Hand-over after the visit to a dealer in injection moulding presses.

He sells presses of 200 to 350 t and wants a take-out robot to offer with each, on a yearly contract for 500. It is a five-axis servo machine with one arm for the product and one for the runner. He now loses orders to dealers who supply both.

**Work**
- Product side: 5 kg with the tool, its centre of mass up to 80 mm in front of the mounting face. Runner side: 1 kg, sprues of 5 to 12 mm.
- The part leaves the moving mould half 450 to 650 mm in front of the fixed platen's face, the runner the fixed half at 200 to 250 mm.
- Both hands go from 150 mm above the platen's top to 600 mm below it, and 1,300 mm sideways. Parts are picked upright and laid flat.
- At most 2 s in the open mould and 6.5 s for a dry cycle.
- A shot every 30 s, 6,000 hours a year; guides should last ten years.

**Fit**
- The platen's top has six M12 threads: two rows 116 mm apart, at 0, 111 and 255 mm. Its front face is 80 mm from the rows' centre line.
- Crane rails leave 1,500 mm above the platen. Mass at most 320 kg. The floor beside the press is taken.
- Existing suction tools have six M6 screws, two rows 30 mm apart at 20 mm pitch, and two 5 mm pins 60 mm apart.
- 220 V single phase, 2,400 W; air at 0.49 MPa; EUROMAP 67 plug.
- Halls have granules, dust and dripping water.

**Safety**
The press must not close on an arm, even if the robot's controller fails. An emergency stop must not drop the part.

**Money and shop**
Factory cost: 6,000 euro. We are machine builders, with two fitters and one hoist per robot, and no press for sheet-metal dies. His installers will lift it on with the hall crane.

## Design

**What the mould and the crane rails demand**

1. **Time budget.** I split the 2 s into 0.7 s down, 0.25 s for 100 mm in, 0.1 s to grip, 0.25 s back and 0.7 s up. A 750 mm lift in 0.7 s needs about 2 m/s and 6.2 m/s² at the hand. Outside the mould, the worst load is the carriage at the far end with both arms reaching forward. I estimate 98 kg moving.

2. **Telescopic arms.** A single-stage product arm with 900 mm of stroke must still be in its upper guide block when down. That block ends 658 mm above the platen, so the raised arm would stand at 1,558 mm and hit the crane rails. Two stages that share the stroke stand at 1,350 mm.

**Carrying two arms out over the mould**

3. **Pedestal.** It is cast iron with 12 mm walls round a core. Solid, its 80 mm body alone would weigh about 0.233 m² × 0.08 m × 7,200 = 134 kg, and the robot would pass 320 kg. Its 412 × 148 mm foot takes the six platen bolts. Its flange carries the beam out to x = 846, so less of the beam hangs free.

4. **Beam.** The arms' overhang twists the beam. With 33 kg at 858 mm, 25 kg at 606 mm and 40 kg at no more than 300 mm, the moment is about 544 N m. An open section is weak against that, so I use closed tube, 140 × 110 × 10 mm. Over the 485 mm beyond the pedestal it twists about 0.27 mrad, or 0.23 mm at the product slide.

5. **Traverse guides.** Two size 25 rails lie 96 mm apart, with four long blocks. At steady speed each block sees 544 / 0.096 / 2 N plus its share of the weight, about 3.1 kN. With a shock factor of 1.3, life is (32.7 / 4.0)³ × 50 km, about 27,000 km. Ten years ask for 720,000 × 2.6 m × 10 = 18,700 km. With the arms out, accelerating at 3.6 m/s² adds a side load of 55 kg m × 3.6 / 0.288 m, about 0.7 kN a block. At that load life falls to about 14,500 km, short of ten years if every traverse is made so. So the controller keeps the slides within 650 and 400 mm out during a traverse: 33 × 0.65 + 25 × 0.4 + 40 × 0.3 = 43 kg m puts 3.0 kN on a block, for about 29,000 km. Reaching further out then takes time from the laying down.

6. **Crosswise frame.** One member with the arms on its side would be twisted by them. Two 40 × 75 mm profiles let the arms hang between. Part and runner leave opposite mould halves, so each arm has its own crosswise slide. Both slides share two rails and one belt, which saves a second set. The controller keeps them apart; their buffers touch at 248 mm spacing.

**Five drives of one kind**

7. **Fixed belts, riding motors.** A circulating belt would tie both crosswise slides together. On a fixed open belt each slide drives itself. Two idlers wrap the belt 240 to 251 degrees round each pulley. They are 60 mm for 5M belt and 90 mm for 8M, above the 50 and 80 mm that the cords allow.

8. **Force against need.** All motors run at 3,000 rpm through 5:1 reducers.

| Axis | Motor | Needed | Rated at belt |
|---|---|---|---|
| Traverse | 750 W | 98 kg × 3.6 m/s² = 353 N | 371 N |
| Product crosswise | 400 W | 33 kg × 6.4 m/s² = 211 N | 315 N |
| Product lift | 750 W | 7 × 12.9 + 2 × 10 × 16 = 410 N | 475 N |
| Runner lift | 400 W | 7 × 12.9 + 2 × 5 × 16 = 250 N | 252 N |

   The lift sums take estimated masses of upper and lower stage; the lower one counts twice because it moves twice as far. The runner lift has only 2 N to spare and the traverse 18 N, so friction and the rotors' inertia draw on the motors' short-time peak, three times the rated force. The product lift belt, at 550 N, puts 2 × 550 × sin 122° = 933 N across a reducer rated 1,900 N. Both lifts have holding brakes.

9. **Doubling belt.** A closed belt round the upper stage is clamped to the slide and to the lower stage. It doubles the travel without a second motor. The lower stage is a 48 × 30 mm profile, stiffened by its steel rail.

10. **End stops.** At 1.92 m/s the carriage carries 0.5 × 98 × 1.92² = 181 J. A runaway motor's peak pull, 3 × 371 N over 25 mm, adds 28 J. Each end has a 210 J hydraulic absorber, which 209 J leaves without margin on an estimated mass. It needs a larger absorber or a lower force limit in the drive, still to be sized.

**Hands**

11. **Wrist.** It needs only two positions, so a sixth servo is money wasted. A 40 mm air cylinder drives a rack and a 28-tooth pinion. Its weaker side gives 517 N × 21 mm × 0.85 = 9.2 N m; the tool at rest needs 5 × 9.81 × 0.134 = 6.6 N m. While the lift accelerates upward at 6.2 m/s², that grows to 5 × 16 × 0.134 = 10.7 N m, against 517 N × 21 mm = 10.9 N m of holding torque, so there is almost no margin. A 50 mm cylinder with a 20 mm rod must take over, for 808 N × 21 mm = 17 N m. It is about 64 mm square, so the 52 mm wide housing and its flange must grow with it. On the rod's axis, 26 mm in front of the pivot, it would also stand 4 mm past the tool's mounting face, so the wrist's arms must lengthen. Their length, the moment which that adds, the added mass on the lift and the push on the absorbers have to be worked out. Two small absorbers set the end angles.

12. **Runner gripper.** A bought parallel gripper carries jaws with a 120 degree V, which hold sprues of 4 to 14 mm. Teeth across the V resist the pull-back.

**Keeping the press open and the part held**

13. **Hard-wired release.** A switch on each slide sees a flag on the lower stage itself, so a parted belt can't fake "arm up". Their two relays in series, or an outside-zone switch's relay beside them, give the press "mould area free" without the controller.

14. **Suction.** The ejector's non-return valve keeps the vacuum when the air is dumped. Closed-centre valves hold wrist and gripper.

15. **Cabinet.** With no floor free, it hangs beyond the beam's root, where it also balances a part of the overhang. Its roof is closed and its door sealed along top and bottom; a floor fan blows filtered air up past the drives. Cables run through the beam and then in chains, and the hoses run down inside the lower stages.

**Making 500 a year**

- *Pedestal:* sand cast with 1 degree draft; flange, foot and screw seats milled.
- *Beam:* sawn tube. The sole is milled first, and the rail seats from it.
- *Frame members and arm stages:* aluminium extrusions with ports for end screws. Only seats, slots and holes are machined.
- *Slide, drive and wrist plates:* milled from 6061 plate. The carriage plate is 12 mm steel, cut by laser and ground on both faces.
- *Trays, covers, masts, cabinet:* laser and brake, since we have no press for dies. Shapes keep to straight bends.
- *Hood and beam caps:* moulded ABS, 3 mm thick with draft. A sheet hood would need its corners welded and dressed. Steel sleeves take the screws' preload.
- *Rack and pinion:* 42CrMo4, the rack milled and the pinion hobbed, both hardened.
- *Bought:* guides, motors, reducers, belts, chains, absorbers, pneumatics, switchgear.

**Assembly with two fitters and one hoist**

1. Dowel and screw the beam to the pedestal. One dowel sits in a round hole, the other in a slot.
2. Fit rails, blocks, belt jaws, stops and tray.
3. Add the carriage plate and traverse drive, then thread and tension the belt.
4. Bolt on the frame, built aside, and fit its rails.
5. Build each arm on the bench and lower it onto its blocks.
6. Fit drives, belts, masts and chains.
7. Fit the valve deck and hang the cabinet; pull in cables and hoses; close the covers.

For service, four screws free the hood over the valves and the I/O board. Threads for three hoist rings, two in the beam and one in the frame's end plate, are meant for the hall crane. The beam's wall gives its M12 rings only 10 mm of thread, less than the usual one diameter, so it needs nuts or bosses behind it, which aren't in the model yet.

**Check against the brief**

The model that follows doesn't have the arm latch and the 50 mm flip cylinder yet; these two, the buyer's answer and the other points left open here hold up its release.

| Target | Verdict |
|---|---|
| 5 kg and 1 kg | By calculation the drives meet it before friction and rotor inertia, and the wrist at rest. Missed on the lift's ramp, where the wrist has no margin until the 50 mm cylinder is worked in; that, arm guides and sway to be tested |
| Sprues 5 to 12 mm | Met: 4 to 14 mm |
| Part at 450 to 650 mm, runner at 200 to 250 mm | The slides give 344 to 764 mm at the tool's mounting face and 166 to 586 mm at the jaws. Missed at the close end: with the part at 450 mm, 106 mm is left for the tool's depth and its pull-back together, and with the runner at 250 mm as well, only 26 mm for the tool's depth and both pull-backs. The longer wrist arms for the 50 mm cylinder will take at least 4 mm off each, which leaves at most 102 and 22 mm. Question to the buyer: how deep are the tools and how long the pull-backs on his closest moulds, and can those that don't fit be left out? |
| 150 mm above to 600 mm below | Met: 200 and 700 mm for the product, 210 and 740 mm for the runner |
| 1,300 mm sideways | Met: 1,500 mm |
| Upright to flat | Met: 90 degree flip |
| 2 s in mould, 6.5 s cycle | From the raised position the runner arm moves 810 mm, which takes 0.73 s each way, but the arm-up switch frees the press 0.07 s before the stop: about 2.0 s in the mould, with no margin. A steeper lift ramp on the motors' peak torque has to be worked out, with its pull on belts and wrist. Two traverses of 1,300 mm take 1.2 s each, which leaves 2.0 s to lay the part down. Both to be tested |
| Ten years' guide life | By calculation the traverse meets it: about 29,000 km at the load of acceleration with the slides kept in, against 18,700 km asked. With the arms out it would be about 14,500 km. For the crosswise and arm guides the life isn't shown, and must be calculated before release. All guides to be tested |
| Platen threads, tool pattern, EUROMAP 67 | Met: foot holes at 0, 111 and 255 mm in rows 116 mm apart; six M6 threads in rows 30 mm apart at 20 mm pitch, two 5 mm pin holes 60 mm apart; 50-pole socket |
| 1,500 mm height | Met: 1,350 mm |
| 320 kg | 280 kg estimated; to be weighed |
| No floor space | Met: it stands on the platen alone, and the cabinet's shelf hangs 224 mm above the platen's top |
| 2,400 W | Three axes moving together are rated 1,550 W; peaks to be tested |
| Air at 0.49 MPa | Wrist sized for it at rest; missed on the lift's ramp, where the 40 mm cylinder leaves no margin |
| Granules and drips | Closed roof, seals and filters; to be tested |
| Press interlock, part held at a stop | Provided; to be tested. Each arm has one switch and one relay, and so has the outside zone; any of these could stick and free the press unnoticed: a second, monitored channel must be designed in for each |
| 6,000 euro | Not costed; the parts list has to be priced before release. Air wrist, shared crosswise rails and belt, and extrusions serve it |

**Weak spots, of which only the last is accepted**

- With 5 kg hanging 750 mm below its lower block, the product arm should sway at about 10 Hz. That is an estimate, and settling may eat into the 2 s. The settling time needs a sum, and the lower stage a stiffer section if it doesn't fit.
- If a doubling belt parts, a raised lower stage falls 487 mm before the catch stops it. The catch keeps it on its rail, but the landing is hard. It could hit someone reaching into the mould, so this one I don't accept: each slide needs a spring latch that holds the raised lower stage and opens only while the drives are live, in teaching only while that lift moves, at the cost of a solenoid and a lead. It must also bear both stages if a lift belt parts, since the motor's brake then holds nothing. Where it grips, how strong its spring and solenoid must be and how the safety relay switches it have to be worked out. The manual says that an arm which stopped lower down must be propped before anyone reaches under it.
- The beam tube is a size rolled to order, and its milled sole leaves the M10 screws only 8 mm of thread. Ten screws share the load, but the preload that so short a thread bears is still to be calculated.
- A slide's near cheek passes the frame member with 2 mm to spare, so the extrusion's drawing must limit its bow to suit.
- At full traverse the cable chain's loop stands 148 mm beyond the nose cap.

design.py (build123d, millimetres) builds the pieces and their assembly, and ends with product, the parts list, where each made piece names the folder of its shop programs. Part 1 of 5:

FILE: design.py
"""Five-axis servo take-out robot with two telescopic arms, for injection moulding presses of 200 to 350 t.

x runs along the traverse beam, -y out over the mould, and z = 0 is the press's platen.
Pieces of an arm are drawn in (x, b, z): b runs from the middle of that arm's slide toward the other arm.
"""

import itertools
import math
from collections import defaultdict
from contextlib import contextmanager
from functools import cache, wraps
from types import SimpleNamespace as Sizes

from build123d import *


X, Y, Z, ORIGIN = Vector(1, 0, 0), Vector(0, 1, 0), Vector(0, 0, 1), Vector(0, 0, 0)


def pair(middle, half):
    return (middle - half, middle + half)


def row(first, pitch, count):
    return [first + k * pitch for k in range(count)]


def grid(*axes):
    """Every point with one of the given x, y and z."""
    return [Vector(p) for p in itertools.product(*[a if isinstance(a, (list, tuple)) else [a] for a in axes])]


def raised(spots, z):
    return [Vector(s.X, s.Y, z) for s in spots]


def circle_of(diameter, z):
    """Four points on a bolt circle, at 45 degrees."""
    half = diameter / 2 * math.cos(math.radians(45))
    return grid(pair(0, half), pair(0, half), z)


# ---------------------------------------------------------------- Standard sizes
# Every screw that has no lock nut or lock washer goes in with medium thread locker, but for the earth screws.
PITCH = {3: 0.5, 4: 0.7, 5: 0.8, 6: 1, 8: 1.25, 10: 1.5, 12: 1.75}
CLEARANCE = {3: 3.4, 4: 4.5, 5: 5.5, 6: 6.6, 8: 9, 10: 11, 12: 13.5}
COUNTERBORE = {4: 8, 5: 9.5, 6: 11, 8: 14}
CAP_HEAD = {3: (5.5, 2.5), 4: (7, 3), 5: (8.5, 4), 6: (10, 5), 8: (13, 6), 10: (16, 8), 12: (18, 10)}  # diameter, socket
BUTTON_HEAD = {3: (5.7, 1.65, 2), 4: (7.6, 2.2, 2.5), 5: (9.5, 2.75, 3), 6: (10.5, 3.3, 4)}  # diameter, height, socket
NUT = {"ISO4032 M4": (4, 7, 3.2), "ISO10511 M4": (4, 7, 3.2), "ISO4032 M6": (6, 10, 5.2), "ISO4032 M8": (8, 13, 6.8), "ISO4035 M8x1": (8, 13, 4)}
WASHER = {"ISO7089 M4": (4.3, 9, 0.8), "ISO7089 M6": (6.4, 12, 1.6), "ISO7089 M8": (8.4, 16, 1.6), "shaft end M6": (6.4, 22, 3.5),
          "shaft end M8": (8.4, 28, 4), "DIN 988 shim 12 x 15 x 0.5": (12.1, 15, 0.5)}
LOCK_WASHER = {4: (4.3, 7, 0.5), 5: (5.3, 9, 0.6), 6: (6.4, 10, 0.7), 8: (8.4, 13, 0.8)}  # ribbed conical spring washers, drawn pressed flat
SLEEVE, SLEEVE_HOLE = (4.3, 5.6, 3.4), 5.8  # it takes the preload of an M4 screw that goes through an ABS cover
BEARING = {6900: (10, 13.8, 22, 6), 6001: (12, 17.1, 28, 8)}  # bore, inner ring, outside, width
STANDOFF, EARTH_STUD = {3: 4.2, 4: 7.1}, {4: 10, 6: 16}
DOWEL_PRESS = 0.02  # a dowel's hole is reamed so much under size in the piece that keeps it

# Ball guides: size 25 has the long heavy-load blocks of the HG series, C = 32.7 kN, the others the low ones of the EG series. Their rails take a screw every 60.
RAIL_PITCH = 60
GUIDE = {
    25: Sizes(size=25, width=23, height=22, overall=40, block=(105, 48), under=5.5, pattern=(50, 35), screw=6, hole=7, thread=8, sink=9, rail_screw=20, grams=690),
    20: Sizes(size=20, width=20, height=15.5, overall=28, block=(69, 42), under=6, pattern=(32, 32), screw=5, hole=6, thread=7, sink=8.5, rail_screw=16, grams=220),
    15: Sizes(size=15, width=15, height=12.5, overall=24, block=(57, 34), under=4.5, pattern=(26, 26), screw=4, hole=4.5, thread=6, sink=5.3, rail_screw=14, grams=140)}
SEAT_PLAY = 0.5  # a guide lies against one edge of its milled seat, and is so far from the other

# HTD belts, and the idler, jaw and cap that go with each. With high-flex cords the least idler on a belt's back is 50 for 5M and 80 for 8M.
HTD = {
    5: Sizes(pitch=5, width=20, band=1.7, tooth=(3, 1.8, 2.1), line=0.57, idler=60, bearing=6900, collar=13, pin_screw=6, jaw=(30, 38, 13), jaw_holes=(9, 15), screw=4),
    8: Sizes(pitch=8, width=25, band=2.2, tooth=(5, 3, 3.4), line=0.69, idler=90, bearing=6001, collar=16, pin_screw=8, jaw=(40, 43, 33.8), jaw_holes=(12, 17.5), screw=4)}
COLLAR, CAP_THICK, FLANGES = 2, 3, 4
BELT_GIVE, RING_PRESS = 0.2, 0.02  # the taut belt's back gives on an idler; a bearing's outer ring has an N7 seat
PIN = Sizes(end_float=0.2, play=0.02, short=0.5, thread=14, lock=(4, 6), foot=(26, 6))

# Servo motors with 60 and 80 flanges, and their 5:1 planetary reducers with output bearings for pulley drives, rated in N across the shaft
RATIO, EFFICIENCY, MOTOR_RPM = 5, 0.95, 3000
SERVO = {
    60: Sizes(flange=60, watts=400, torque=1.27, pilot=50, bolts=70, shaft=14, stub=30, length=80, brake=32, grams=1200, screw=5, plate=12,
              gear_body=70, gear_length=60, gear_pilot=52, gear_bolts=62, output=16, reach=36, key=5, end_screw=6, radial=1050, gear_grams=1400),
    80: Sizes(flange=80, watts=750, torque=2.39, pilot=70, bolts=90, shaft=19, stub=35, length=96, brake=39, grams=2300, screw=6, plate=15,
              gear_body=90, gear_length=70, gear_pilot=68, gear_bolts=80, output=22, reach=40, key=6, end_screw=8, radial=1900, gear_grams=2700)}
MOTOR_FLANGE, PLUG_HEIGHT, PLUG_SET = 8, 14, (38, 14)


def belt_drive(flange, pitch, teeth, spread, rise, brake=False, lock=Y):
    """The belt passes under two idlers, spread to each side, and over the pulley, which stands by rise above them. Set screws lock the idlers' pins along lock."""
    belt = HTD[pitch]
    return Sizes(servo=SERVO[flange], belt=belt, teeth=teeth, tip=teeth * pitch / math.pi / 2 - belt.line, spread=spread, rise=rise, brake=brake, lock=lock,
                 travel=teeth * pitch, middle=COLLAR + (belt.width + FLANGES) / 2, drop=rise + belt.idler / 2)


# Each belt is tensioned to the most that a cycle asks of it: traverse 450 N, crosswise 400 N, product lift 550 N, runner lift 350 N.
DRIVE = {"Traverse": belt_drive(80, 8, 24, 54, 57), "Product crosswise": belt_drive(60, 5, 24, 36, 38, lock=-Y), "Runner crosswise": belt_drive(60, 5, 24, 36, 38, lock=-Y),
         "Product lift": belt_drive(80, 5, 30, 36, 46, brake=True), "Runner lift": belt_drive(60, 5, 30, 36, 46, brake=True)}

# Cable chains: outer width and height, bend radius, link pitch.
CHAIN = {"Traverse": Sizes(width=73, height=35, radius=75, pitch=42), "Crosswise": Sizes(width=52, height=28, radius=55, pitch=24),
         "Lift": Sizes(width=28, height=20, radius=48, pitch=15)}
CHAIN_END = Sizes(length=30, wall=3, holes=8)

# ---------------------------------------------------------------- Pedestal and beam
PEDESTAL = Sizes(half=40, wall=12, draft=1, edge=5, stock=3, top=387, flange_z=370, flange_x=(-245, 846), flange_half=70, flange_seat=373,
                 foot_x=(-250, 162), foot_half=74, foot_top=19, foot_seat=16, seat_from=44.5, seat_cutter=(80, 8, 18))  # the cutter's diameter, width and neck
PEDESTAL_SIDE = [(-242, 10), (-222, 125, 400), (-238, 255, 500), (-238, 378), (835, 378), (835, 325, 28), (150, 162, 140), (150, 10)]
PEDESTAL_ROOM = [(-227, 28, 6), (-210, 125, 412), (-226, 255, 488), (-226, 368, 6), (823, 368, 6), (823, 334, 16), (138, 172, 152), (138, 28, 6)]
CORE_WINDOWS = [((-170, 20), 360, 430), ((200, 340), 360, 430), ((560, 700), 360, 430), ((-170, 80), -45, 36)]  # x, from and to z
CORE_WINDOW_HALF = 22
FLANGE_SCREWS = grid(row(-200, 255, 5), pair(0, 53), PEDESTAL.flange_seat)
FLANGE_DOWELS = grid((-70, 690), 53, PEDESTAL.top)
DOWEL_SLOT = (12, 8)  # the first dowel places the beam by a reamed hole, the second clocks it by this slot
FOOT_LEVELLERS = grid((-106, 18), pair(0, 58), 0)
FOOT_HOLES = grid((-155, -44, 100), pair(0, 58), PEDESTAL.foot_seat)  # for the press's own M12 bolts
FOOT_EARTH = Vector(-200, -58, PEDESTAL.foot_seat)

# The beam is hot-finished tube, with corners of 1.5 walls; its sole and its rail seats are milled.
BEAM = Sizes(x=(-340, 1500), half=70, z=(385, 495), wall=10, corner=15, sole=PEDESTAL.top, seat=493, slot_x=(555, 655), slot_z=(400, 430))
TRAVERSE = Sizes(range=(-97, 1403), rail_x=(-324, 1484), rail_y=48, holes=30, middle=-72, blocks=72, axis_z=633, jaws=(-300, 1460), jack_gap=10)
JAW_FOOT = Sizes(length=40, high=14, screws=(-32, 16), travel=4)
LUG = Sizes(size=(18, 43, 24), holes=12.5, jack=8, jack_z=8)
BEAM_EARTH = Vector(-215, BEAM.half, 412)
# Three hoist rings carry the robot level: two M12 in the beam's rear wall and one M10 in the frame's end plate
BEAM_HOIST, FRAME_HOIST_X = grid((-305, 480), BEAM.half, 412), 0
# For the lift, an M6 screw through the striker and an M5 through each slide lock the unbraked axes at home
TRAVERSE_LOCK, SLIDE_LOCK_X = Vector(-66, BEAM.half, 473), 67
BEAM_CAP = Sizes(wall=3, draft=1, play=0.6, shift=0.4, rim=1485, chin=1465, nose=(1546, 1532), edge=7, rounds=(26, 14), screw_x=1492, root_rim=-326, root_end=-353, root_screw_x=-333, screw_z=(420, 460))
CONDUIT = Sizes(z=422, bore=44, spigot=48, outside=54)
STRIKER = Sizes(x=pair(-75, 20), y=(76, 100), bottom=430, head_x=(-162, 12), head_z=521, screws=(-150, -75, 0))
# Hydraulic shock absorbers. The traverse's take the 180 J of the carriage at full speed, the wrist's 3 J a flip
ABSORBER = {"Traverse": Sizes(thread=25, pitch=1.5, body=100, stroke=25, rod=8, cap=(20, 8), flats=30, nut=8, joules=210, grams=310),
            "Wrist": Sizes(thread=10, pitch=1, body=68, stroke=7, flats=13, nut=4, joules=5.9, grams=32)}
TRAVERSE_STOP = Sizes(size=(60, 44, 36), holes=(21, 12), screw=8, z=450, overrun=3, set_back=10)
LIFT_STOP = Sizes(x=(-37, 20), thick=14, high=19, holes=15, screw=5, buffer=(-31, 11))  # x from the rail's middle
BUFFER, SWITCH_GAP = (16, 12, 5), 1.2  # diameter, length, stud
# Each traverse switch has a track of its own: the switch's x and z on the carriage, and the middles of its cams
TRACKS = {"Mould": Sizes(x=-84, z=440, cam="Zone cam", at=(-64,)), "Outside": Sizes(x=-66, z=456, cam="Zone cam", at=(960, 1220)), "Limit": Sizes(x=-84, z=472, cam="Flag", at=(-202, 1340))}
CAM = Sizes(width=14, thick=4, length={"Flag": 40, "Zone cam": 260}, end=8)
TRAY = Sizes(x=(815, 1505), y=146, half=45, floor=360, lip=14, thick=2, brackets=(868, 1444), bracket=(25, 5), post_y=78, hang_y=(14, 36), screws=21, chain_end=835, bend=900)

# ---------------------------------------------------------------- Cabinet
HANGER = Sizes(x=pair(-286, 38), half=68, thick=10, post=(60, 80, 4), shelf=12, neck=48, shelf_end=-700, shelf_half=64)
CABINET = Sizes(x=(-712, -448), y=(-150, 150), z=(236, 660), sheet=1.5, bend=2, rim=34, lap=22, backplate=134.5, backplate_thick=4, backplate_x=(-706, -454), backplate_z=(280, 621),
                din_z=350, drives_z=(455, 595), drive_depth=160)
WALL_X = (CABINET.x[0] + CABINET.sheet, CABINET.x[1] - CABINET.sheet)
HANGER_SCREWS = grid((-312, -260), pair(0, 54), BEAM.sole - HANGER.thick)
SHELF_SCREWS = grid((-680, -480), pair(0, 52), CABINET.z[0] - HANGER.shelf)
BACKPLATE_SCREWS = grid((-690, -470), CABINET.backplate, (290, 613))
DOOR_SCREWS = (288, 608)
DOOR_SCREW_Y = -136
HANDLE = Vector(-678, CABINET.y[0], 448)
# Inside and on the sides of the cabinet
AMPLIFIERS = [("Traverse", 80, -681), ("Runner lift", 60, -628), ("Runner crosswise", 60, -580), ("Product lift", 80, -527), ("Product crosswise", 60, -474)]  # 10 apart
AMPLIFIER_WIDTH = {80: 48, 60: 38}
SWITCHGEAR = {"Breaker": (-685, 36, 70), "Mains filter": (-639, 50, 75), "Contactor": (-588, 45, 85), "Safety relay": (-540, 45, 110), "Power supply": (-486, 52, 115)}  # x, width, depth
DIN_SCREWS = grid((-660, -530), CABINET.backplate - 1, CABINET.din_z)
# The fan draws air through a filter under the floor and blows it up the heat sinks; it leaves by a second filter in the outer side.
FAN, AIR_OUTLET, AIR_HOLE = Vector(-580, 106, CABINET.z[0] + CABINET.sheet), Vector(WALL_X[0], -80, 570), 76
RESISTOR, MAIN_SWITCH, STOP_BUTTON = Vector(WALL_X[0], 55, 585), Vector(WALL_X[0], 60, 425), Vector(WALL_X[0], -90, 450)
RESISTOR_LEAD, THERMOSTAT_LEAD = [RESISTOR + p for p in grid(0, (-35, -15), 18)]
PRESS_SOCKET, PENDANT_SOCKET = Vector(WALL_X[0], -70, 365), Vector(WALL_X[0], -90, 300)
HAN_32A = Sizes(flange=(56, 102), holes=(42, 92), cut_out=(48.5, 74))  # the bulkhead housing of the 50-pole EUROMAP 67 connector
REGULATOR, DUMP_VALVE, AIR_INLET = grid(WALL_X[1], (-104, -61, -5), 318)
AIR_LINE = 22  # from the wall to the ports of regulator, dump valve and elbow
PRESSURE_LEAD, DUMP_LEAD, LEAD_HOLE = REGULATOR - Y * 12, DUMP_VALVE, 9
CONTROLLER = Vector(-590, -85, CABINET.z[0] + 10)
EARTH_SCREW, CABINET_EARTH, DOOR_EARTH = Vector(-660, CABINET.backplate, 291), Vector(-520, -10, CABINET.z[0]), Vector(-490, CABINET.y[0], 300)
RELAY_BOARD = Sizes(size=(150, 90), holes=(70, 40), at=Vector(-580, -90, CABINET.z[1] - 10))
DOOR_SEAL = Sizes(x=(-707, -453), wide=18, thick=3, gap=2)

# ---------------------------------------------------------------- Carriage and frame
CARRIAGE = Sizes(x=(-215, 72), y=(-73.5, 202.8), z=(551, 563), ground=0.35, window=(100, -18, 16.5), cable_x=(-30, 24), cable_y=pair(TRAY.y, 24), lead_hole=(-160, 191), lead_bore=12,
                 chain_end=55, ears=80, sink=7)
SADDLE = (214, 48, 18)
TRAVERSE_BLOCKS = grid(pair(TRAVERSE.middle, TRAVERSE.blocks), pair(0, TRAVERSE.rail_y), BEAM.seat)
MEMBER = Sizes(x=(52, -195), width=40, z=(563, 638), y=(-957, 62), walls=(4, 8), ports=(13.5, 14), port=5, bolts=(0, 42), access=17, dowel=-42, flags=(-850, -195),
               extruded_z=(562.5, 639.5))
CROSSWISE = Sizes(rail_y=(-945, -102), holes=14, blocks=45, plate_x=-173, b=54, axis_z=752, ears=52, neck=28, posts=(-967, -77), chain_x=-282, bend_y=302)
POST = Sizes(foot=10, buffer=30, edge=10, front_holes=(-4, 28), rear_pitch=24, travel=4, jack_z=22, thread=17)
CROSS_LUG = Sizes(x=(-213, -150), y=(-34, -14), high=32, screws=(-205, -185), sink=6.5)
END_PLATE = Sizes(y=(-982, -957), slot_x=(-150, -30), slot_z=(592, 618))
END_COVER = Sizes(thick=1.5, bend=2, far=-250, top=664, lap=24, screws=(-160, 15), top_screw=58)
FRAME_TRAY = Sizes(x=(-318, -177), y=(-955, 200), thick=2, lip=14, screws=row(-900, 195, 5), chain_end=2)
BEARER = Sizes(x=(-310, -178), y=(184, 200), thick=10, step=-228, screws=(-205, -188), tray_screws=(-295, -245))
RAIL_STOPS = (-951, -95, -84)
FRAME_EARTH = Vector(MEMBER.x[1] + MEMBER.width / 2, -837, 600)  # takes the lead that drains a tool's static charge
HOOD = Sizes(x=(-219, 76), y=(-77, 206), z=(551, 785), wall=3, draft=0.6, edge=14, shoulder=60, vent=(50, 6), vent_y=row(-21, 78, 3), vent_z=row(659, 16, 6),
             gate_y=(100, 172), gate_z=(593, 608), step_z=600, belt_gate=(-137, 697), fittings=[(36, -22), (-92, -40)], fitting_hole=22.5)
HOOD_REAR_SCREWS, HOOD_SIDE_SCREWS = grid((-170, 30), CARRIAGE.y[1], 557), grid(CARRIAGE.x[0], (-42, 21), 634)
DECK = Sizes(x=(-138, 58), y=(-61, 92), z=683, thick=3, pillars=[(-125, -54), (-15, -54), (-128, 75), (-10, 75)])
IO_BOARD = Sizes(size=(120, 66), holes=(55, 28), at=Vector(-70, -15, DECK.z + 10))
MANIFOLD, EJECTOR = Vector(-68, 56, DECK.z + DECK.thick), Vector(30, 40, DECK.z + DECK.thick)
CABLE_BRACKET = Sizes(x=(30, 70), screws=grid(40, (112, 160), CARRIAGE.z[1]), thick=2)

# ---------------------------------------------------------------- Slides and arms
ARM_X = -65
SLIDE = Sizes(x=(-218, 75), z=(666, 678), back=-76, near_leg=80, far_leg=112, slot_x=(-137.5, 19), slot_b=-4, tongue=(-106, -86, 16), notch=(-29, 0, -36), sink=5.5, switch=(37, 0), gauge=(52, 45))
UPRIGHT = Sizes(x=(-149, 30), b=(-18, -8), bottom=480, blocks=(520, 624), top_screws=(-115, -80, -52, 10), cheek_screws=(500, 570, 640))
ANVIL = Sizes(x=(-104, -87), b=(UPRIGHT.b[1], 15), z=(482, 512), screws=8)
CHEEK = Sizes(x=(25, -144), thick=10, top=68, foot=55, knee=570, screws=(15, 50))
ARM_SWITCH = Sizes(b=109, z=520, reach=118, shoulder=540)
ARM_FLAG = Sizes(thick=17, b=(81, 116), half=16, screws=9, sink=5.5)
LIFT = Sizes(plate_x=-29, b=-54, axis_z=733, top=801, back=-96, front=6, screw_x=-35.5, screws=(-66, -32), jaws=(500, 1290), cover_top=(-70, -10))
LIFT_JAW = Sizes(heel=(16, 35), rise=8, jack=6, thread=14)
UPPER = Sizes(half=30, b=(19, 51), seats=(20, 50), z=(452, 1334), void=(42, 15), ports=(25.5, 9), port=4.2, rail=(467, 1143), holes=12, blocks=(500, 610),
              low_stop=459, high_stops={"Product": 1151, "Runner": 1176}, pulleys=(470, 1265))
CATCH = Sizes(x=(-100, -74), z=(641, 671), thick=20, screw_x=-81.5, screws=7.5, sink=6.5, buffer_x=-91)
TENSION_BLOCK = Sizes(length=36, play=0.3, z=(-12, 33), travel=4, thread=16)
STAGE_END = Sizes(x=(-95, 3), b=(UPPER.b[0], 72), lobe=14, thick=10, cover_screws=grid(-3, pair(52, 12), 0))
ARM_COVER = Sizes(x=17, b=(28, 86), lips=(12, 32), tab=26, thick=1.5, bend=2)
DOUBLING = Sizes(teeth=20, collar=8, slide_z=640, stage_z=1195)
LOWER = Sizes(half=24, b=(73, 103), seat=74, z=(390, 1250), wall=4, rail_wall=7, ports=(20, 10), port=3.3, rail=(455, 1131), holes=12, chain_z=1230, inlet=(1140, 1195), inlet_half=6.5,
              outlet=(402, 436), outlet_half=8)
ACCESS = 7.5  # an M4 screw's head goes through such a hole
MAST = Sizes(thick=4, bend=4, roof=-312, half=54, bottom=780, hose_z=768, chain_z=800, screws=20, junction_x=-220)
PULLEY_COVER = Sizes(thick=1.5, bend=2, x=(-44, 17), b=(-86, 14))
CHAIN_SLOPE = (28, 270, 120, 102)  # the crosswise chain's upper run: angle, length, radius of its crest, level length

# ---------------------------------------------------------------- Wrist and gripper
WRIST = Sizes(b=68, z=200, half=26, top=103.5, flange=12, slot=(-8, 15), slot_z=(-40, 29), slot_corner=8.5, slot_floor=-24, reach=44, arm=10, shaft=12, pin=4, bearing=6001,
              cylinder=(52, 74.5), bore=40, rod=16, stroke=35, bolts=20, port=(-9, 70))
# The pads lie further from the pivot than the absorbers: a free plunger lands on a pad's outer side and slides inward as it goes home
WRIST_STOP = Sizes(x=-18, radius=34, pad_radius=37, pad=(13, 3, 5), thread=20)  # the pad's flats, height and stud
RACK_BUSH = Sizes(outside=18, z=(31, 56), press=0.02, entry=19)
GEAR = Sizes(module=1.5, teeth=28, width=12, hub=(22, 8.5), hub_root=0.8, backlash=0.12, rack=16, rack_z=(-4.7, 96.5), rack_gaps=11, rack_flat=47, rack_axis=-26)
WRIST_FRONT, WRIST_BACK, WRIST_BOTTOM = -38, 22, -22
WRIST_HEEL = (42, -4)  # it holds the absorber of the flipped position
WRIST_SIDE = [(-52, WRIST.top), (-52, 62, 3), (WRIST_FRONT, 48, 7), (WRIST_FRONT, -12, 3), (-28, WRIST_BOTTOM, 3), (WRIST_HEEL[0], WRIST_BOTTOM, 3), (*WRIST_HEEL, 3),
              (WRIST_BACK, WRIST_HEEL[1], 6.5), (WRIST_BACK, 44, 6), (0, 74, 10), (0, WRIST.top)]
TOOL_PLATE = Sizes(size=(74, 90, 10), screws=9, tool=(15, 20), pins=30)
GRIPPER = Sizes(b=60, clamp=16, stem=(20, 60), body=(42, 26, 68), guide=27, finger=(12, 20), stroke=9, jaw=48)
JAW = Sizes(width=25, vee_z=-43, vee=2.3, vee_angle=120, teeth=8, pitch=3, tooth=1.1)  # for sprues of 4 to 14
ELBOW_BORE = 2.5
END_STUD = Sizes(screw=8, length=12, relief=2.5, neck=6.3)
ELBOW = {"Elbow": Sizes(what="push-in elbow M5 for 6 mm tube", thread=5, pitch=0.8, stud=4, flats=9, body=10, mouth=Vector(12, 0, 10), knob=0, grams=5),
         "Flow control": Sizes(what="meter-out flow control elbow G1/8 for 6 mm tube", thread=9.73, pitch=0.907, stud=5, flats=13, body=14, mouth=Vector(16, 0, 11), knob=9, grams=17)}
RACK_PLAY, AIR_MPA = 0.05, 0.49

ARMS = [Sizes(name="Product", y=-593, side=1, reach=(-265, 155), stroke=900), Sizes(name="Runner", y=-291, side=-1, reach=(-315, 105), stroke=950)]

# Sizes that follow from the others
BEAM_MIDDLE = sum(BEAM.z) / 2
UPPER_MIDDLE, LOWER_MIDDLE = sum(UPPER.b) / 2, sum(LOWER.b) / 2
TRAVERSE_BELT_Z = TRAVERSE.axis_z - DRIVE["Traverse"].drop
CROSS_BELT_X, CROSS_BELT_Z = CROSSWISE.plate_x + DRIVE["Product crosswise"].middle, CROSSWISE.axis_z - DRIVE["Product crosswise"].drop
LIFT_BELT_X, LIFT_BELT_B = LIFT.plate_x + DRIVE["Product lift"].middle, LIFT.b + DRIVE["Product lift"].drop
DOUBLING_X = ARM_X - UPPER.half - DOUBLING.collar - (HTD[5].width + FLANGES) / 2
DOUBLING_TIP = round(DOUBLING.teeth * 5 / math.pi / 2 - HTD[5].line, 2)
LIFT_CHAIN_X = ARM_X + LOWER.half + CHAIN_END.wall + CHAIN["Lift"].height / 2 - 2 * CHAIN["Lift"].radius
LIFT_CHAIN_BEND = 1290
MAST_X = LIFT_CHAIN_X - CHAIN["Lift"].height / 2 - CHAIN_END.wall
TRAVERSE_CHAIN_Z = TRAY.floor + CHAIN_END.wall + CHAIN["Traverse"].height / 2
CROSS_CHAIN_Z = MEMBER.z[0] + CHAIN_END.wall + CHAIN["Crosswise"].height / 2
_slope = math.radians(CHAIN_SLOPE[0])
CROSS_CHAIN_TOP = CROSS_CHAIN_Z + CHAIN["Crosswise"].radius * (1 + math.cos(_slope)) + CHAIN_SLOPE[1] * math.sin(_slope) + CHAIN_SLOPE[2] * (1 - math.cos(_slope))
MAST_ROOF = CROSS_CHAIN_TOP + CHAIN["Crosswise"].height / 2 + CHAIN_END.wall
PITCH_RADIUS = GEAR.module * GEAR.teeth / 2

WHITE, BLACK, BRIGHT, ZINC, DARK = "#f1f1f3 paint", "#1c1c1e paint", "aluminium", "zinc steel", "blackened steel"
WHITE_PLASTIC, BLACK_PLASTIC, GREY_PLASTIC, BLACK_ANODISED = "#f1f1f3 plastic", "#18181a plastic", "#b9bcc0 plastic", "black anodised"
ALUMINIUM, PROFILE, STEEL, SHEET = "aluminium 6061-T6", "aluminium 6063-T6", "mild steel S235", "steel DC01"


# ================================================================ Features
ADD, CUT, KEEP = Mode.ADD, Mode.SUBTRACT, Mode.INTERSECT
FROM_FACE = (Align.CENTER, Align.CENTER, Align.MIN)
HOLES = []  # the holes and studs of the piece that is being built
HOLE_TABLE = {}  # and of each piece that has been built


def piece(function):
    """Builds a piece once, and keeps its hole table for the thread lists and the machines."""
    @cache
    @wraps(function)
    def built(*args):
        HOLES.clear()
        shape = function(*args)
        HOLE_TABLE[id(shape)] = list(HOLES)
        return shape
    return built


def holes_of(shape):
    return HOLE_TABLE[id(shape)]


def frame(origin, z=Z, x=None):
    return Location(Plane(origin, x_dir=x, z_dir=z))


def box(x, y, z, mode=ADD):
    """A block between two values on each axis."""
    with Locations((min(x), min(y), min(z))):
        Box(abs(x[1] - x[0]), abs(y[1] - y[0]), abs(z[1] - z[0]), align=Align.MIN, mode=mode)


def rod(spots, way, diameter, length, mode=ADD):
    with Locations(*[frame(s, way) for s in spots]):
        Cylinder(diameter / 2, length, align=FROM_FACE, mode=mode)


def rounded(corners, closed=True):
    """The lines and arcs through corners (u, v) or (u, v, radius), on the XY plane."""
    points, ends = [Vector(c[0], c[1]) for c in corners], []
    for k, corner in enumerate(corners):
        if len(corner) > 2 and corner[2]:
            back, on = (points[k - 1] - points[k]).normalized(), (points[(k + 1) % len(points)] - points[k]).normalized()
            half = math.radians(back.get_angle(on)) / 2
            crown = points[k] + (back + on).normalized() * (corner[2] / math.sin(half) - corner[2])
            ends.append((points[k] + back * (corner[2] / math.tan(half)), crown, points[k] + on * (corner[2] / math.tan(half))))
        else:
            ends.append((points[k],))
    edges = []
    for k, end in enumerate(ends):
        if len(end) == 3:
            edges.append(Edge.make_three_point_arc(*end))
        if (closed or k + 1 < len(ends)) and (end[-1] - ends[(k + 1) % len(ends)][0]).length > 1e-6:
            edges.append(Edge.make_line(end[-1], ends[(k + 1) % len(ends)][0]))
    return Wire(edges)


def oblong(u, v, radius=0):
    (u0, u1), (v0, v1) = sorted(u), sorted(v)
    return [(u0, v0, radius), (u1, v0, radius), (u1, v1, radius), (u0, v1, radius)]


def slot(u, v):
    return oblong(u, v, min(abs(u[1] - u[0]), abs(v[1] - v[0])) / 2)


def hexagon(flats):
    return [(flats / math.sqrt(3) * math.cos(k * math.pi / 3), flats / math.sqrt(3) * math.sin(k * math.pi / 3)) for k in range(6)]


def sketch_plane(axis, at):
    """Sketches across X are drawn in (y, z), across Y in (x, z), and across Z in (x, y)."""
    return {"X": Plane((at, 0, 0), Y, X), "Y": Plane((0, at, 0), X, -Y), "Z": Plane((0, 0, at), X, Z)}[axis]


def prism(axis, span, *outlines, mode=ADD, taper=0):
    """Extrudes outlines along an axis, from the first value of span to the second."""
    way = {"X": X, "Y": Y, "Z": Z}[axis] * (1 if span[1] > span[0] else -1)
    faces = [sketch_plane(axis, span[0]) * Face(rounded(o)) for o in outlines]
    extrude([f if f.normal_at().dot(way) > 0 else -f for f in faces], abs(span[1] - span[0]), dir=way, taper=taper, mode=mode)


def turned(profile, mode=ADD):
    """Revolves a profile in (radius, z) about Z."""
    revolve(Plane.XZ * Face(rounded(profile)), Axis.Z, mode=mode)


def strip(axis, span, line, thick, bend):
    """Sheet bent along a middle line, with one inside radius."""
    points = [Vector(p) for p in line]
    ways = [(b - a).normalized() for a, b in zip(points, points[1:])]
    sides = []
    for side in (1, -1):
        corners = []
        for k, point in enumerate(points):
            before, after = ways[max(k - 1, 0)], ways[min(k, len(ways) - 1)]
            spot = point + Z.cross(before + after) * (side * thick / 2 / (1 + before.dot(after)))
            turn = before.cross(after).Z * side
            corners.append((spot.X, spot.Y, 0 if abs(turn) < 1e-9 else bend if turn > 0 else bend + thick))
        sides.append(corners)
    prism(axis, span, sides[0] + sides[1][::-1])


def note(kind, spots, way, diameter, depth, **more):
    HOLES.extend(Sizes(kind=kind, at=s, way=way, d=diameter, depth=depth, **more) for s in spots)


def pointed(spots, way, diameter, depth):
    """The room that a drill leaves in a blind hole."""
    rod(spots, way, diameter, depth, CUT)
    with Locations(*[frame(s + way * depth, way) for s in spots]):
        Cone(diameter / 2, 0, diameter / 2 * math.tan(math.radians(20)), align=FROM_FACE, mode=CUT)


def drilled(spots, way, diameter, depth):
    rod(spots, way, diameter, depth, CUT)
    note("drill", spots, way, diameter, depth, blind=False)


def cleared(spots, way, screw, depth):
    drilled(spots, way, CLEARANCE[screw], depth)


def tapped(spots, way, screw, depth, blind=False, pitch=None):
    pitch = pitch or PITCH[screw]
    rod(spots, way, screw, depth, CUT)
    drill_depth = depth + math.ceil(2.5 * pitch) * blind
    if blind:
        pointed(spots, way, round(screw - pitch, 2), drill_depth)
    note("tap", spots, way, screw, depth, blind=blind, pitch=pitch, drill_depth=drill_depth)


def reamed(spots, way, diameter, depth):
    rod(spots, way, diameter, depth, CUT)
    note("ream", spots, way, diameter, depth, blind=False)


def recessed(spots, way, diameter, depth):
    rod(spots, way, diameter, depth, CUT)
    note("counterbore", spots, way, diameter, depth, blind=True)


def counterbored(spots, way, screw, sink, depth):
    cleared(spots, way, screw, depth)
    recessed(spots, way, COUNTERBORE[screw], sink)


def countersunk(spots, way, screw, depth):
    cleared(spots, way, screw, depth)
    mouth = 2.25 * screw
    with Locations(*[frame(s, way) for s in spots]):
        Cone(mouth / 2, 0, mouth / 2, align=FROM_FACE, mode=CUT)
    note("countersink", spots, way, mouth, mouth / 2, blind=True)


def bored(spots, way, diameter, depth, blind=False, lead=0.5):
    """A bored seat with a lead-in."""
    rod(spots, way, diameter, depth, CUT)
    with Locations(*[frame(s, way) for s in spots]):
        Cone(diameter / 2 + lead, diameter / 2, lead, align=FROM_FACE, mode=CUT)
    note("bore", spots, way, diameter, depth, blind=blind, lead=lead)


def stud(spots, way, screw, length, pitch=None):
    rod(spots, way, screw, length)
    note("stud", spots, way, screw, length, pitch=pitch or PITCH[screw])


def relieved_stud(shoulder, way, size):
    rod([shoulder], way, size.neck, size.relief)
    stud([shoulder + way * size.relief], way, size.screw, size.length - size.relief)


def mirrored(shape):
    """The same piece for the other arm."""
    flip = lambda v: Vector(v.X, -v.Y, v.Z)
    HOLES[:] = [Sizes(**{**vars(h), "at": flip(h.at), "way": flip(h.way)}) for h in holes_of(shape)]
    with BuildPart() as part:
        add(shape)
        mirror(about=Plane.XZ, mode=Mode.REPLACE)
    return part.part


# ================================================================ Standard parts
def shank(d, length):
    tip = min(0.6, 0.12 * d)
    return [(0, -length), (d / 2 - tip, -length), (d / 2, tip - length), (d / 2, 0)]


@piece
def make_screw(standard, d, length):
    with BuildPart() as part:
        if standard == "ISO4762":
            head, socket = CAP_HEAD[d]
            turned(shank(d, length) + [(head / 2, 0), (head / 2, 0.9 * d), (head / 2 - 0.1 * d, d), (0, d)])
            prism("Z", (0.45 * d, d), hexagon(socket), mode=CUT)
        elif standard == "ISO7380":
            head, high, socket = BUTTON_HEAD[d]
            turned(shank(d, length) + [(head / 2, 0), (head / 2, 0.15 * high), (0.41 * head, 0.6 * high), (0.21 * head, high), (0, high)])
            prism("Z", (0.4 * high, high), hexagon(socket), mode=CUT)
        elif standard == "ISO10642":
            turned(shank(d, length)[:3] + [(d / 2, -0.62 * d), (1.12 * d, 0), (0, 0)])
            prism("Z", (-0.44 * d, 0), hexagon(BUTTON_HEAD[d][2]), mode=CUT)
        else:
            turned(shank(d, length) + [(0, 0)])
            prism("Z", (-0.39 * length, 0), hexagon(d / 2), mode=CUT)
    return part.part


@piece
def make_nut(name):
    d, flats, high = NUT[name]
    with BuildPart() as part:
        prism("Z", (0, high), hexagon(flats))
        turned([(d / 2, 0), (flats / 2, 0), (0.6 * flats, 0.08 * flats), (0.6 * flats, high - 0.08 * flats), (flats / 2, high), (d / 2, high)], KEEP)
        if name.startswith("ISO10511"):
            turned([(d / 2, high), (0.47 * flats, high), (0.4 * flats, 1.25 * d), (d / 2, 1.25 * d)])
    return part.part


@piece
def make_ring(bore, outside, length):
    """A washer, a standoff, a bush, or the inner ring of a bearing."""
    with BuildPart() as part:
        turned(oblong((bore / 2, outside / 2), (0, length)))
    return part.part


@piece
def make_outer_ring(number):
    """The outer ring of a sealed bearing, with its balls and seals."""
    _, inner, outside, width = BEARING[number]
    land = (outside - (outside - inner) * 0.45) / 2
    with BuildPart() as part:
        turned([(inner / 2 + 0.05, 0.3), (land, 0.3), (land, 0), (outside / 2, 0), (outside / 2, width), (land, width), (land, width - 0.3), (inner / 2 + 0.05, width - 0.3)])
    return part.part


@piece
def make_dowel(d, length):
    with BuildPart() as part:
        turned([(0, 0), (0.4 * d, 0), (d / 2, 0.1 * d), (d / 2, length - 0.1 * d), (0.4 * d, length), (0, length)])
    return part.part


CLINCH = {4: (5.4, 7.9, 2), 6: (8.7, 11, 4)}  # shank, body, height


@piece
def make_clinch_nut(d):
    neck, body, high = CLINCH[d]
    with BuildPart() as part:
        turned([(d / 2, -0.9), (neck / 2, -0.9), (neck / 2, 0), (body / 2, 0), (body / 2, high), (d / 2, high)])
    return part.part


@piece
def make_earth_stud(d):
    """A self-clinching stud, flush with the sheet's far face at z = 0."""
    with BuildPart() as part:
        turned([(u, -z) for u, z in shank(d, EARTH_STUD[d])] + [(0, 0)])
    return part.part


@piece
def make_gland():
    with BuildPart() as part:
        turned([(5, -8), (8, -8), (8, 0), (7.6, 0), (7.6, 5.5), (10.6, 5.5), (10.6, 20), (7.6, 25), (5, 25)])
        prism("Z", (0, 3.5), hexagon(19))
        rod([ORIGIN], Z, 10, 4, CUT)
    return part.part


@piece
def make_lock_nut(d, flats, high=5, pitch=1.5):
    """The back nut of a panel fitting or a shock absorber."""
    with BuildPart() as part:
        prism("Z", (0, high), hexagon(flats))
        tapped([ORIGIN], Z, d, high, pitch=pitch)
    return part.part


# ================================================================ Bought units
def rail_holes(count):
    return row(-(count - 1) * RAIL_PITCH / 2, RAIL_PITCH, count)


def rail_section(g, play=0):
    half, top, waist = g.width / 2 + play, g.height + play, g.width * 0.38 + play
    side = [(half, 0), (half, 0.3 * g.height), (waist, 0.45 * g.height), (waist, 0.6 * g.height), (half, 0.75 * g.height), (half, top)]
    return side + [(-u, v) for u, v in side[::-1]]


@piece
def make_rail(size, length, count):
    g = GUIDE[size]
    with BuildPart() as part:
        prism("X", pair(0, length / 2), rail_section(g))
        drilled(grid(rail_holes(count), 0, g.height), -Z, g.hole, g.height)
        recessed(grid(rail_holes(count), 0, g.height), -Z, COUNTERBORE[g.screw], g.sink)
    return part.part


def block_holes(size, z):
    return grid(*[pair(0, span / 2) for span in GUIDE[size].pattern], z)


@piece
def make_block(size):
    """A ball block with its end caps and wipers; it stands on the rail's seat."""
    g = GUIDE[size]
    length, width = g.block
    with BuildPart() as part:
        box(pair(0, 0.35 * length), pair(0, width / 2), (g.under, g.overall))
        box(pair(0, length / 2), pair(0, width / 2 - 0.5), (g.under, g.overall - 0.5))
        prism("X", pair(0, length), rail_section(g, 0.04), mode=CUT)
        tapped(block_holes(size, g.overall), -Z, g.screw, g.thread, blind=True)
    return part.part


def motor_length(flange, brake):
    return SERVO[flange].length + SERVO[flange].brake * brake


def motor_plugs(flange, brake):
    """Where the power and the encoder cable meet their keyed plugs, on the +y side."""
    return grid(0, flange / 2 + PLUG_HEIGHT / 2, [back - motor_length(flange, brake) for back in PLUG_SET])


@piece
def make_stator(flange, brake):
    """The motor's case with its winding, brake and encoder; its flange is at z = 0."""
    s, length, half = SERVO[flange], motor_length(flange, brake), flange / 2
    with BuildPart() as part:
        prism("Z", (-length + 26, 0), oblong(pair(0, half), pair(0, half), 4))
        prism("Z", (-length, -length + 26), oblong(pair(0, half - 2), pair(0, half - 2), 8))
        with Locations(*circle_of(s.bolts + 8, -length)):
            Box(18, 18, length - MOTOR_FLANGE, align=FROM_FACE, mode=CUT)
        rod([ORIGIN], Z, s.pilot - 0.04, 3)
        for plug in motor_plugs(flange, brake):
            box(pair(0, 11), (half - 3, half + PLUG_HEIGHT), pair(plug.Z, 9))
        cleared(circle_of(s.bolts, 0), -Z, s.screw, MOTOR_FLANGE)
        rod([Z * 3], -Z, s.shaft + 0.06, s.length - 10, CUT)
        rod([Z * -12], -Z, half + 0.6, s.length - 40, CUT)
    return part.part


@piece
def make_rotor(flange):
    s = SERVO[flange]
    with BuildPart() as part:
        rod([Z * s.stub], -Z, s.shaft, s.stub + s.length - 14)
        rod([Z * -12.1], -Z, flange / 2, s.length - 40.2)
    return part.part


def hub_screw(flange):
    """The seat of the screw that draws the input hub shut on the motor's shaft."""
    return Vector(SERVO[flange].shaft / 2 + 4.5, 5, 10 - SERVO[flange].gear_length)


@piece
def make_reducer_case(flange):
    """Ring gear, bearings, seals and motor adapter; its output face is at z = 0."""
    s, half = SERVO[flange], flange / 2
    back = -s.gear_length
    with BuildPart() as part:
        rod([ORIGIN], -Z, s.gear_body, s.gear_length)
        prism("Z", (back, back + 24), oblong(pair(0, half), pair(0, half), 4))
        rod([ORIGIN], Z, s.gear_pilot - 0.04, 4)
        tapped(circle_of(s.gear_bolts, 0), -Z, s.screw, 2 * s.screw - 2, blind=True)
        tapped(circle_of(s.bolts, back), Z, s.screw, 14, blind=True)
        pin, gears = s.output / 2 + 2.03, back + s.stub + 3
        turned([(0, back), (s.pilot / 2, back), (s.pilot / 2, back + 3.5), (s.shaft / 2 + 12, back + 3.5), (s.shaft / 2 + 12, back + 17.1), (s.shaft / 2 + 4.03, back + 17.1),
                (s.shaft / 2 + 4.03, gears), (half - 12, gears), (half - 12, -14), (pin, -14), (pin, 4), (0, 4)], CUT)
        rod([hub_screw(flange)], Y, 9, s.gear_body / 2, CUT)
    return part.part


@piece
def make_reducer_input(flange):
    """The slit hub and sun gear."""
    s, back, screw = SERVO[flange], -SERVO[flange].gear_length, hub_screw(flange)
    bore, tip = s.shaft / 2, back + s.stub
    with BuildPart() as part:
        turned([(bore, back + 4), (bore + 10, back + 4), (bore + 10, back + 17), (bore + 4, back + 17), (bore + 4, tip + 3.1), (bore + 6, tip + 3.1), (bore + 6, tip + 5),
                (0, tip + 5), (0, tip + 1), (bore, tip + 1)])
        box((0, bore + 10), pair(0, 0.75), (back, back + 26), CUT)
        counterbored([screw + Y * 12], -Y, 4, 12, 17)
        tapped([screw - Y * 5.75], -Y, 4, 12)
    return part.part


@piece
def make_reducer_output(flange):
    """The planet carrier and its keyed shaft."""
    s = SERVO[flange]
    carrier, shoulder = s.stub + 5.5 - s.gear_length, s.plate + COLLAR
    with BuildPart() as part:
        turned([(0, carrier), (flange / 2 - 12.5, carrier), (flange / 2 - 12.5, -14.05), (s.output / 2 + 2, -14.05), (s.output / 2 + 2, shoulder), (s.output / 2 - 0.01, shoulder),
                (s.output / 2 - 0.01, s.reach - 0.5), (s.output / 2 - 0.5, s.reach), (0, s.reach)])
        box(pair(0, s.key / 2), (0, s.output / 2 + 0.4 * s.key), (shoulder + 2, s.reach - 2))
        tapped([Z * s.reach], -Z, s.end_screw, 2.2 * s.end_screw, blind=True)
    return part.part


def toothed_wheel(belt, teeth, tip):
    width = belt.width + FLANGES
    rod([Z], Z, 2 * tip, width - 2)
    with PolarLocations(tip - belt.tooth[2] + belt.tooth[0] / 2 + 0.1, teeth):
        Cylinder(belt.tooth[0] / 2 + 0.15, width, align=FROM_FACE, mode=CUT)
    rod([ORIGIN, Z * (width - 1)], Z, 2 * tip + 5, 1)


@piece
def make_pulley(name):
    d = DRIVE[name]
    with BuildPart() as part:
        toothed_wheel(d.belt, d.teeth, d.tip)
        rod([ORIGIN], Z, d.servo.output, d.belt.width + FLANGES, CUT)
        box(pair(0, d.servo.key / 2 + 0.01), (0, d.servo.output / 2 + 0.46 * d.servo.key), (0, d.belt.width + FLANGES), CUT)
    return part.part


@piece
def make_return_pulley():
    belt = HTD[5]
    _, _, outside, wide = BEARING[belt.bearing]
    with BuildPart() as part:
        toothed_wheel(belt, DOUBLING.teeth, DOUBLING_TIP)
        rod([ORIGIN], Z, outside - 3, belt.width + FLANGES, CUT)
        rod([ORIGIN, Z * (belt.width + FLANGES - wide)], Z, outside - RING_PRESS, wide, CUT)
    return part.part


def tooth_places(belt, span):
    """The teeth of a belt whose jaws are span apart."""
    each = round(belt.jaw[0] / belt.pitch)
    return row(-span / 2 - (each - 1) * belt.pitch / 2, belt.pitch, round(span / belt.pitch) + each)


@piece
def make_belt_run(pitch, span):
    """An open belt from jaw to jaw, along x; its back is at y = 0, its teeth point to -y."""
    belt = HTD[pitch]
    root, tip, high = belt.tooth
    end = (span + belt.jaw[0]) / 2
    teeth = [(x + u, -belt.band - v) for x in tooth_places(belt, span) for u, v in ((-root / 2, 0), (-tip / 2, high), (tip / 2, high), (root / 2, 0))]
    with BuildPart() as part:
        prism("Z", pair(0, belt.width / 2), [(-end, 0), (-end, -belt.band), *teeth, (end, -belt.band), (end, 0)])
    return part.part


@piece
def make_belt_wrap(name):
    """The bight of that belt, where it leaves the run, rounds the pulley and comes back; its teeth are left out"""
    d = DRIVE[name]
    radius, band, idler = d.belt.idler / 2, d.belt.band, Vector(d.spread, -d.rise)
    leaves = math.atan2(-d.rise, d.spread) + math.acos((d.tip + band + radius) / idler.length)
    out = Vector(math.cos(leaves), math.sin(leaves))
    with BuildPart() as part:
        with BuildSketch():
            with BuildLine():
                for on_pulley, on_idler in ((d.tip, radius + band), (d.tip + band, radius)):
                    ThreePointArc(Y * on_pulley, X * on_pulley, out * on_pulley)
                    Line(out * on_pulley, idler - out * on_idler)
                    ThreePointArc(idler - out * on_idler, idler - X * on_idler, idler - Y * on_idler)
                Line(Y * d.tip, Y * (d.tip + band))
                Line(idler - Y * radius, idler - Y * (radius + band))
            make_face()
            mirror(about=Plane.YZ)
        extrude(amount=d.belt.width / 2, both=True)
        box(pair(0, d.spread), (-d.drop - band, -d.drop + 0.02), pair(0, d.belt.width), CUT)
    return part.part


@piece
def make_doubling_belt():
    """A closed belt round the two return pulleys; its teeth are left out"""
    belt, half = HTD[5], (UPPER.pulleys[1] - UPPER.pulleys[0]) / 2
    with BuildPart() as part:
        for radius, mode in ((DOUBLING_TIP + belt.band, ADD), (DOUBLING_TIP, CUT)):
            prism("X", pair(0, belt.width / 2), slot(pair(0, radius), pair(0, half + radius)), mode=mode)
    return part.part


def chain_path(name):
    """A chain's middle line as (length, degrees turned), from its fixed end; it bends at x = 0."""
    c = CHAIN[name]
    arc = lambda radius, angle: (radius * math.radians(angle), angle)
    if name == "Traverse":
        return [(TRAY.bend - TRAY.chain_end + CHAIN_END.length / 2, 0), arc(c.radius, 180), (TRAY.bend - CARRIAGE.chain_end + CHAIN_END.length / 2, 0)]
    if name == "Lift":
        return [(LIFT_CHAIN_BEND - MAST.chain_z + CHAIN_END.length / 2, 0), arc(c.radius, 180), (LIFT_CHAIN_BEND - LOWER.chain_z + CHAIN_END.length / 2, 0)]
    angle, length, crest, level = CHAIN_SLOPE
    return [(CROSSWISE.bend_y + FRAME_TRAY.chain_end + CHAIN_END.length / 2, 0), arc(c.radius, 180 - angle), (length, 0), arc(crest, angle), (level, 0)]


def along_chain(name, s, inward):
    """The point at length s along a chain, moved toward the inside of its bend."""
    path = chain_path(name)
    u, v, heading = -path[0][0], 0, 0
    for length, angle in path:
        step = max(min(s, length), 0)
        turn = math.radians(angle) * step / length
        chord = step if not turn else 2 * step / turn * math.sin(turn / 2)
        u, v, heading, s = u + chord * math.cos(heading + turn / 2), v + chord * math.sin(heading + turn / 2), heading + turn, s - length
    return (u - inward * math.sin(heading), v + inward * math.cos(heading))


@piece
def make_chain(name):
    """Side links and cross bars, drawn as they lie."""
    c, total = CHAIN[name], sum(length for length, _ in chain_path(name))
    count = round(total / c.pitch)
    pitch, half = total / count, c.height / 2 - 0.1
    outer, inner, bars = [], [], []
    for start in row(0, pitch, count):
        outer += [along_chain(name, start + f * pitch, deep - half) for f, deep in ((0, 3), (0.12, 0.3), (0.88, 0.3))]
        inner += [along_chain(name, start + f * pitch, half - deep) for f, deep in ((0, 3), (0.2, 0.3), (0.8, 0.3))]
        bars += [[along_chain(name, start + f * pitch, side * deep) for f, deep in ((0.24, half), (0.76, half), (0.76, half - 2), (0.24, half - 2))] for side in (1, -1)]
    links = outer + [along_chain(name, total, 3 - half), along_chain(name, total, half - 3)] + inner[::-1]
    with BuildPart() as part:
        prism("Y", pair(0, c.width / 2 - 1), *bars)
        for side in (1, -1):
            prism("Y", (side * (c.width / 2 - 4), side * c.width / 2), links)
    return part.part


CHAIN_END_SCREWS = grid(pair(0, CHAIN_END.holes), 0, CHAIN_END.wall)


@piece
def make_chain_end(name):
    """The end bracket of a chain; its back is at z = 0."""
    c, wall = CHAIN[name], CHAIN_END.wall
    with BuildPart() as part:
        box(pair(0, CHAIN_END.length / 2), pair(0, c.width / 2 + wall), (0, c.height + wall))
        box(pair(0, CHAIN_END.length), pair(0, c.width / 2 + 0.1), (wall, 2 * c.height), CUT)
        countersunk(CHAIN_END_SCREWS, -Z, 4, wall)
    return part.part


@piece
def make_buffer(diameter, length, screw):
    with BuildPart() as part:
        turned([(0, 0), (diameter / 2, 0), (diameter / 2, length, 3), (0, length)])
        stud([ORIGIN], -Z, screw, 1.6 * screw)
    return part.part


@piece
def make_absorber(name):
    """Its body's front is at z = 0. The wrist's has a side-load plunger, which is drawn pushed home"""
    a = ABSORBER[name]
    with BuildPart() as part:
        stud([ORIGIN], -Z, a.thread, a.body, a.pitch)
        prism("Z", (-a.body, 3 - a.body), hexagon(a.thread / 2), mode=CUT)
        if name == "Traverse":
            rod([ORIGIN], Z, a.rod, a.stroke)
            rod([Z * a.stroke], Z, *a.cap)
    return part.part


@piece
def make_stop_pad():
    flats, high, screw = WRIST_STOP.pad
    with BuildPart() as part:
        prism("Z", (0, high), hexagon(flats))
        stud([ORIGIN], -Z, screw, 1.6 * screw)
    return part.part


SWITCH_LENGTH = 40


@piece
def make_switch():
    """An inductive switch; its sensing face is at z = 0."""
    with BuildPart() as part:
        stud([ORIGIN], Z, 8, SWITCH_LENGTH + 6, pitch=1)
        rod([Z * (SWITCH_LENGTH + 6)], Z, 6, 6)
    return part.part


SWITCH_TAIL = Z * (SWITCH_LENGTH + 12)

@piece
def make_elbow(name):
    """A swivelling push-in fitting; its hose comes from +x."""
    e = ELBOW[name]
    top = 2 * e.mouth.Z - 4
    with BuildPart() as part:
        prism("Z", (0, 4), hexagon(e.flats))
        rod([Z * 4], Z, e.body, top - 4)
        if e.knob:
            rod([Z * top], Z, 7, e.knob)
        rod([Z * e.mouth.Z], X, 9.6, e.mouth.X + 6)
        stud([ORIGIN], -Z, e.thread, e.stud, e.pitch)
        rod([e.mouth + X * 6], -X, 6, 12, CUT)
        rod([Z * -e.stud], Z, ELBOW_BORE, e.stud + e.mouth.Z + 2, CUT)
        rod([e.mouth], -X, ELBOW_BORE + 0.5, e.mouth.X, CUT)
    return part.part


CYLINDER_BOLTS = grid(pair(0, WRIST.bolts), pair(0, WRIST.bolts), 0)
CYLINDER_PORTS = grid(WRIST.cylinder[0] / 2, 0, (11, WRIST.cylinder[1] - 8))


@piece
def make_cylinder():
    """A compact cylinder with G1/8 ports and two reed switches in its grooves; its rod comes out at z = 0."""
    (side, length), port = WRIST.cylinder, ELBOW["Flow control"]
    with BuildPart() as part:
        prism("Z", (0, length), oblong(pair(0, side / 2), pair(0, side / 2), 4))
        for z in (6, 44):
            box(pair(0, 3), (side / 2, side / 2 + 2), (z, z + 22))
        rod([Z * 11], Z, WRIST.bore, WRIST.stroke + 12, CUT)
        rod([ORIGIN], Z, WRIST.rod + 0.05, 11, CUT)
        cleared(CYLINDER_BOLTS, Z, 5, length)
        tapped(CYLINDER_PORTS, -X, port.thread, port.stud + 0.7, pitch=port.pitch)
    return part.part


ROD_STANDS_OUT = WRIST.top - GEAR.rack_z[1]


@piece
def make_piston():
    top, r = 11 + WRIST.stroke + 11, WRIST.rod / 2
    with BuildPart() as part:
        turned([(0, -ROD_STANDS_OUT), (r, -ROD_STANDS_OUT), (r, top - 12), (WRIST.bore / 2 - 0.03, top - 12), (WRIST.bore / 2 - 0.03, top), (0, top)])
        tapped([Z * -ROD_STANDS_OUT], Z, END_STUD.screw, 13, blind=True)
    return part.part


def finger_head(play):
    return [(-4 - play, 0), (-4 - play, 4 - play), (-7 - play, 4 - play), (-7 - play, 9 + play), (7 + play, 9 + play), (7 + play, 4 - play), (4 + play, 4 - play), (4 + play, 0)]


GRIPPER_PORTS = grid(GRIPPER.body[0] / 2, 0, (30, 54))


@piece
def make_gripper():
    """A long-stroke parallel air gripper with a grip switch; its fingers come out at z = 0."""
    wide, deep, high = GRIPPER.body
    with BuildPart() as part:
        prism("Z", (14, high), oblong(pair(0, wide / 2), pair(0, deep / 2), 3))
        box(pair(0, GRIPPER.guide), pair(0, 10), (0, 14))
        box(pair(0, 3), (deep / 2, deep / 2 + 2), (24, 46))
        prism("X", pair(0, GRIPPER.guide - 2), finger_head(0.03), mode=CUT)
        tapped([Z * high], -Z, 8, 14, blind=True)
        tapped(GRIPPER_PORTS, -X, 5, 5)
    return part.part


FINGER_SCREWS = (-5, -14)


@piece
def make_finger():
    inner, outer = GRIPPER.finger
    with BuildPart() as part:
        prism("X", (inner - 2.5, outer + 3.5), finger_head(0))
        box((inner, outer), pair(0, 4), (-19, 0))
        tapped(grid(outer, 0, FINGER_SCREWS), -X, 4, outer - inner)
    return part.part


GROMMET = {  # the hole that each lines: its two sides, its corner radius and its wall
    "Beam": (BEAM.slot_x[1] - BEAM.slot_x[0], BEAM.slot_z[1] - BEAM.slot_z[0], 15, BEAM.wall),
    "Carriage": (CARRIAGE.cable_x[1] - CARRIAGE.cable_x[0], CARRIAGE.cable_y[1] - CARRIAGE.cable_y[0], 8, CARRIAGE.z[1] - CARRIAGE.z[0]),
    "Lead": (CARRIAGE.lead_bore, CARRIAGE.lead_bore, CARRIAGE.lead_bore / 2, CARRIAGE.z[1] - CARRIAGE.z[0]),
    "Cabinet": (LEAD_HOLE, LEAD_HOLE, LEAD_HOLE / 2, CABINET.sheet)}


@piece
def make_grommet(name):
    """Its flange bears on z = 0."""
    wide, long, radius, wall = GROMMET[name]
    around = lambda by: oblong(pair(0, wide / 2 + by), pair(0, long / 2 + by), radius + by)
    with BuildPart() as part:
        prism("Z", (-wall, 0), around(0.1))
        prism("Z", (0, 2), around(3))
        prism("Z", (-wall, 2), around(-1.5), mode=CUT)
    return part.part


@piece
def make_conduit():
    """A corrugated conduit; its spigots sit in the cabinet's side and the root cap, which hold it between them."""
    length = BEAM_CAP.root_end - WALL_X[1]
    ribs = [(r, z + dz) for z in row(12, 8, int(length - 24) // 8) for r, dz in ((CONDUIT.outside / 2 - 3, 0), (CONDUIT.outside / 2 - 3, 4), (CONDUIT.outside / 2, 4), (CONDUIT.outside / 2, 8))]
    with BuildPart() as part:
        turned([(CONDUIT.bore / 2, -5), (CONDUIT.spigot / 2 - 0.1, -5), (CONDUIT.spigot / 2 - 0.1, 0), (CONDUIT.outside / 2, 0), (CONDUIT.outside / 2, 12), *ribs,
                (CONDUIT.outside / 2, length), (CONDUIT.spigot / 2 - 0.1, length), (CONDUIT.spigot / 2 - 0.1, length + 5), (CONDUIT.bore / 2, length + 5)])
    return part.part


AMPLIFIER_SCREWS = grid(0, -3, pair(0, 76))


@piece
def make_amplifier(flange):
    """A servo drive with its heat sink and plugs; its back is at y = 0."""
    half, high, deep = AMPLIFIER_WIDTH[flange] / 2, (CABINET.drives_z[1] - CABINET.drives_z[0]) / 2, CABINET.drive_depth
    with BuildPart() as part:
        box(pair(0, half), (-deep, 0), pair(0, high))
        box(pair(0, half), (-3, 0), pair(0, high + 11))
        prism("Y", (-110, -10), *[oblong((x, x + 2.5), pair(0, high)) for x in row(2 - half, 4.5, 3)], mode=CUT)
        prism("Y", (-deep - 10, -deep), oblong((-14, -3), (-55, 10)), oblong((3, 14), (-50, -25)), oblong((3, 14), (-15, 25)), oblong((-14, 14), (45, 60)))
        cleared(AMPLIFIER_SCREWS, Y, 4, 3)
    return part.part


@piece
def make_din_rail():
    """Top-hat rail 35 x 7.5, EN 60715."""
    with BuildPart() as part:
        side = [(0, 13.5), (-6.5, 13.5), (-6.5, 17.5), (-7.5, 17.5), (-7.5, 12.5), (-1, 12.5)]
        prism("X", (CABINET.backplate_x[0] + 2, CABINET.backplate_x[1] - 2), side + [(u, -v) for u, v in side[::-1]])
        cleared(grid([s.X for s in DIN_SCREWS], 0, 0), -Y, 4, 1)
    return part.part


@piece
def make_switchgear(name):
    """A unit that clips on the top-hat rail, with a row of terminals above and below."""
    _, width, depth = SWITCHGEAR[name]
    side = [(-7.5, 17.55), (-6.45, 17.55), (-6.45, 16.7), (-4.5, 17.6), (-4.5, 45), (-depth + 20, 45), (-depth + 20, 23), (-depth, 23)]
    with BuildPart() as part:
        prism("X", pair(0, width / 2), side + [(u, -v) for u, v in side[::-1]])
        rod(grid(row(-width / 2 + 5.5, 11, int(width // 11)), 20 - depth, pair(0, 36)), Y, 6, 6, CUT)
    return part.part


def case_screws(size):
    return grid(pair(0, size[0] / 2 - 5), pair(0, size[1] / 2 - 5), 0)


CASE = {"Controller": (150, 100, 32), "Fan": (80, 80, 25), "Air filter": (80, 80, 10), "Braking resistor": (150, 50, 22), "Regulator": (40, 40, 42), "Dump valve": (30, 50, 36),
        "Main switch": (68, 100, 58), "Press socket": (*HAN_32A.flange, 28), "Handle": (26, 126, 5), "Junction box": (26, 60, 16), "Valve manifold": (104, 62, 20), "Ejector": (20, 72, 50)}
SWITCH_GLAND, REGULATOR_OUTLET, DUMP_OUTLET = Vector(0, -CASE["Main switch"][1] / 2, 28), 28, 25
# The manifold's ports: blow-off, two for the wrist, two for the gripper, and the ejector's air. The ejector's: air, vacuum and blow-off
MANIFOLD_PORTS, MANIFOLD_INLET, EJECTOR_PORTS, JUNCTION_PLUGS = grid(row(-40, 16, 6), 39, 10), Vector(56, 0, 10), grid(0, 44, row(9, 16, 3)), grid(0, row(-18, 12, 4), 22)
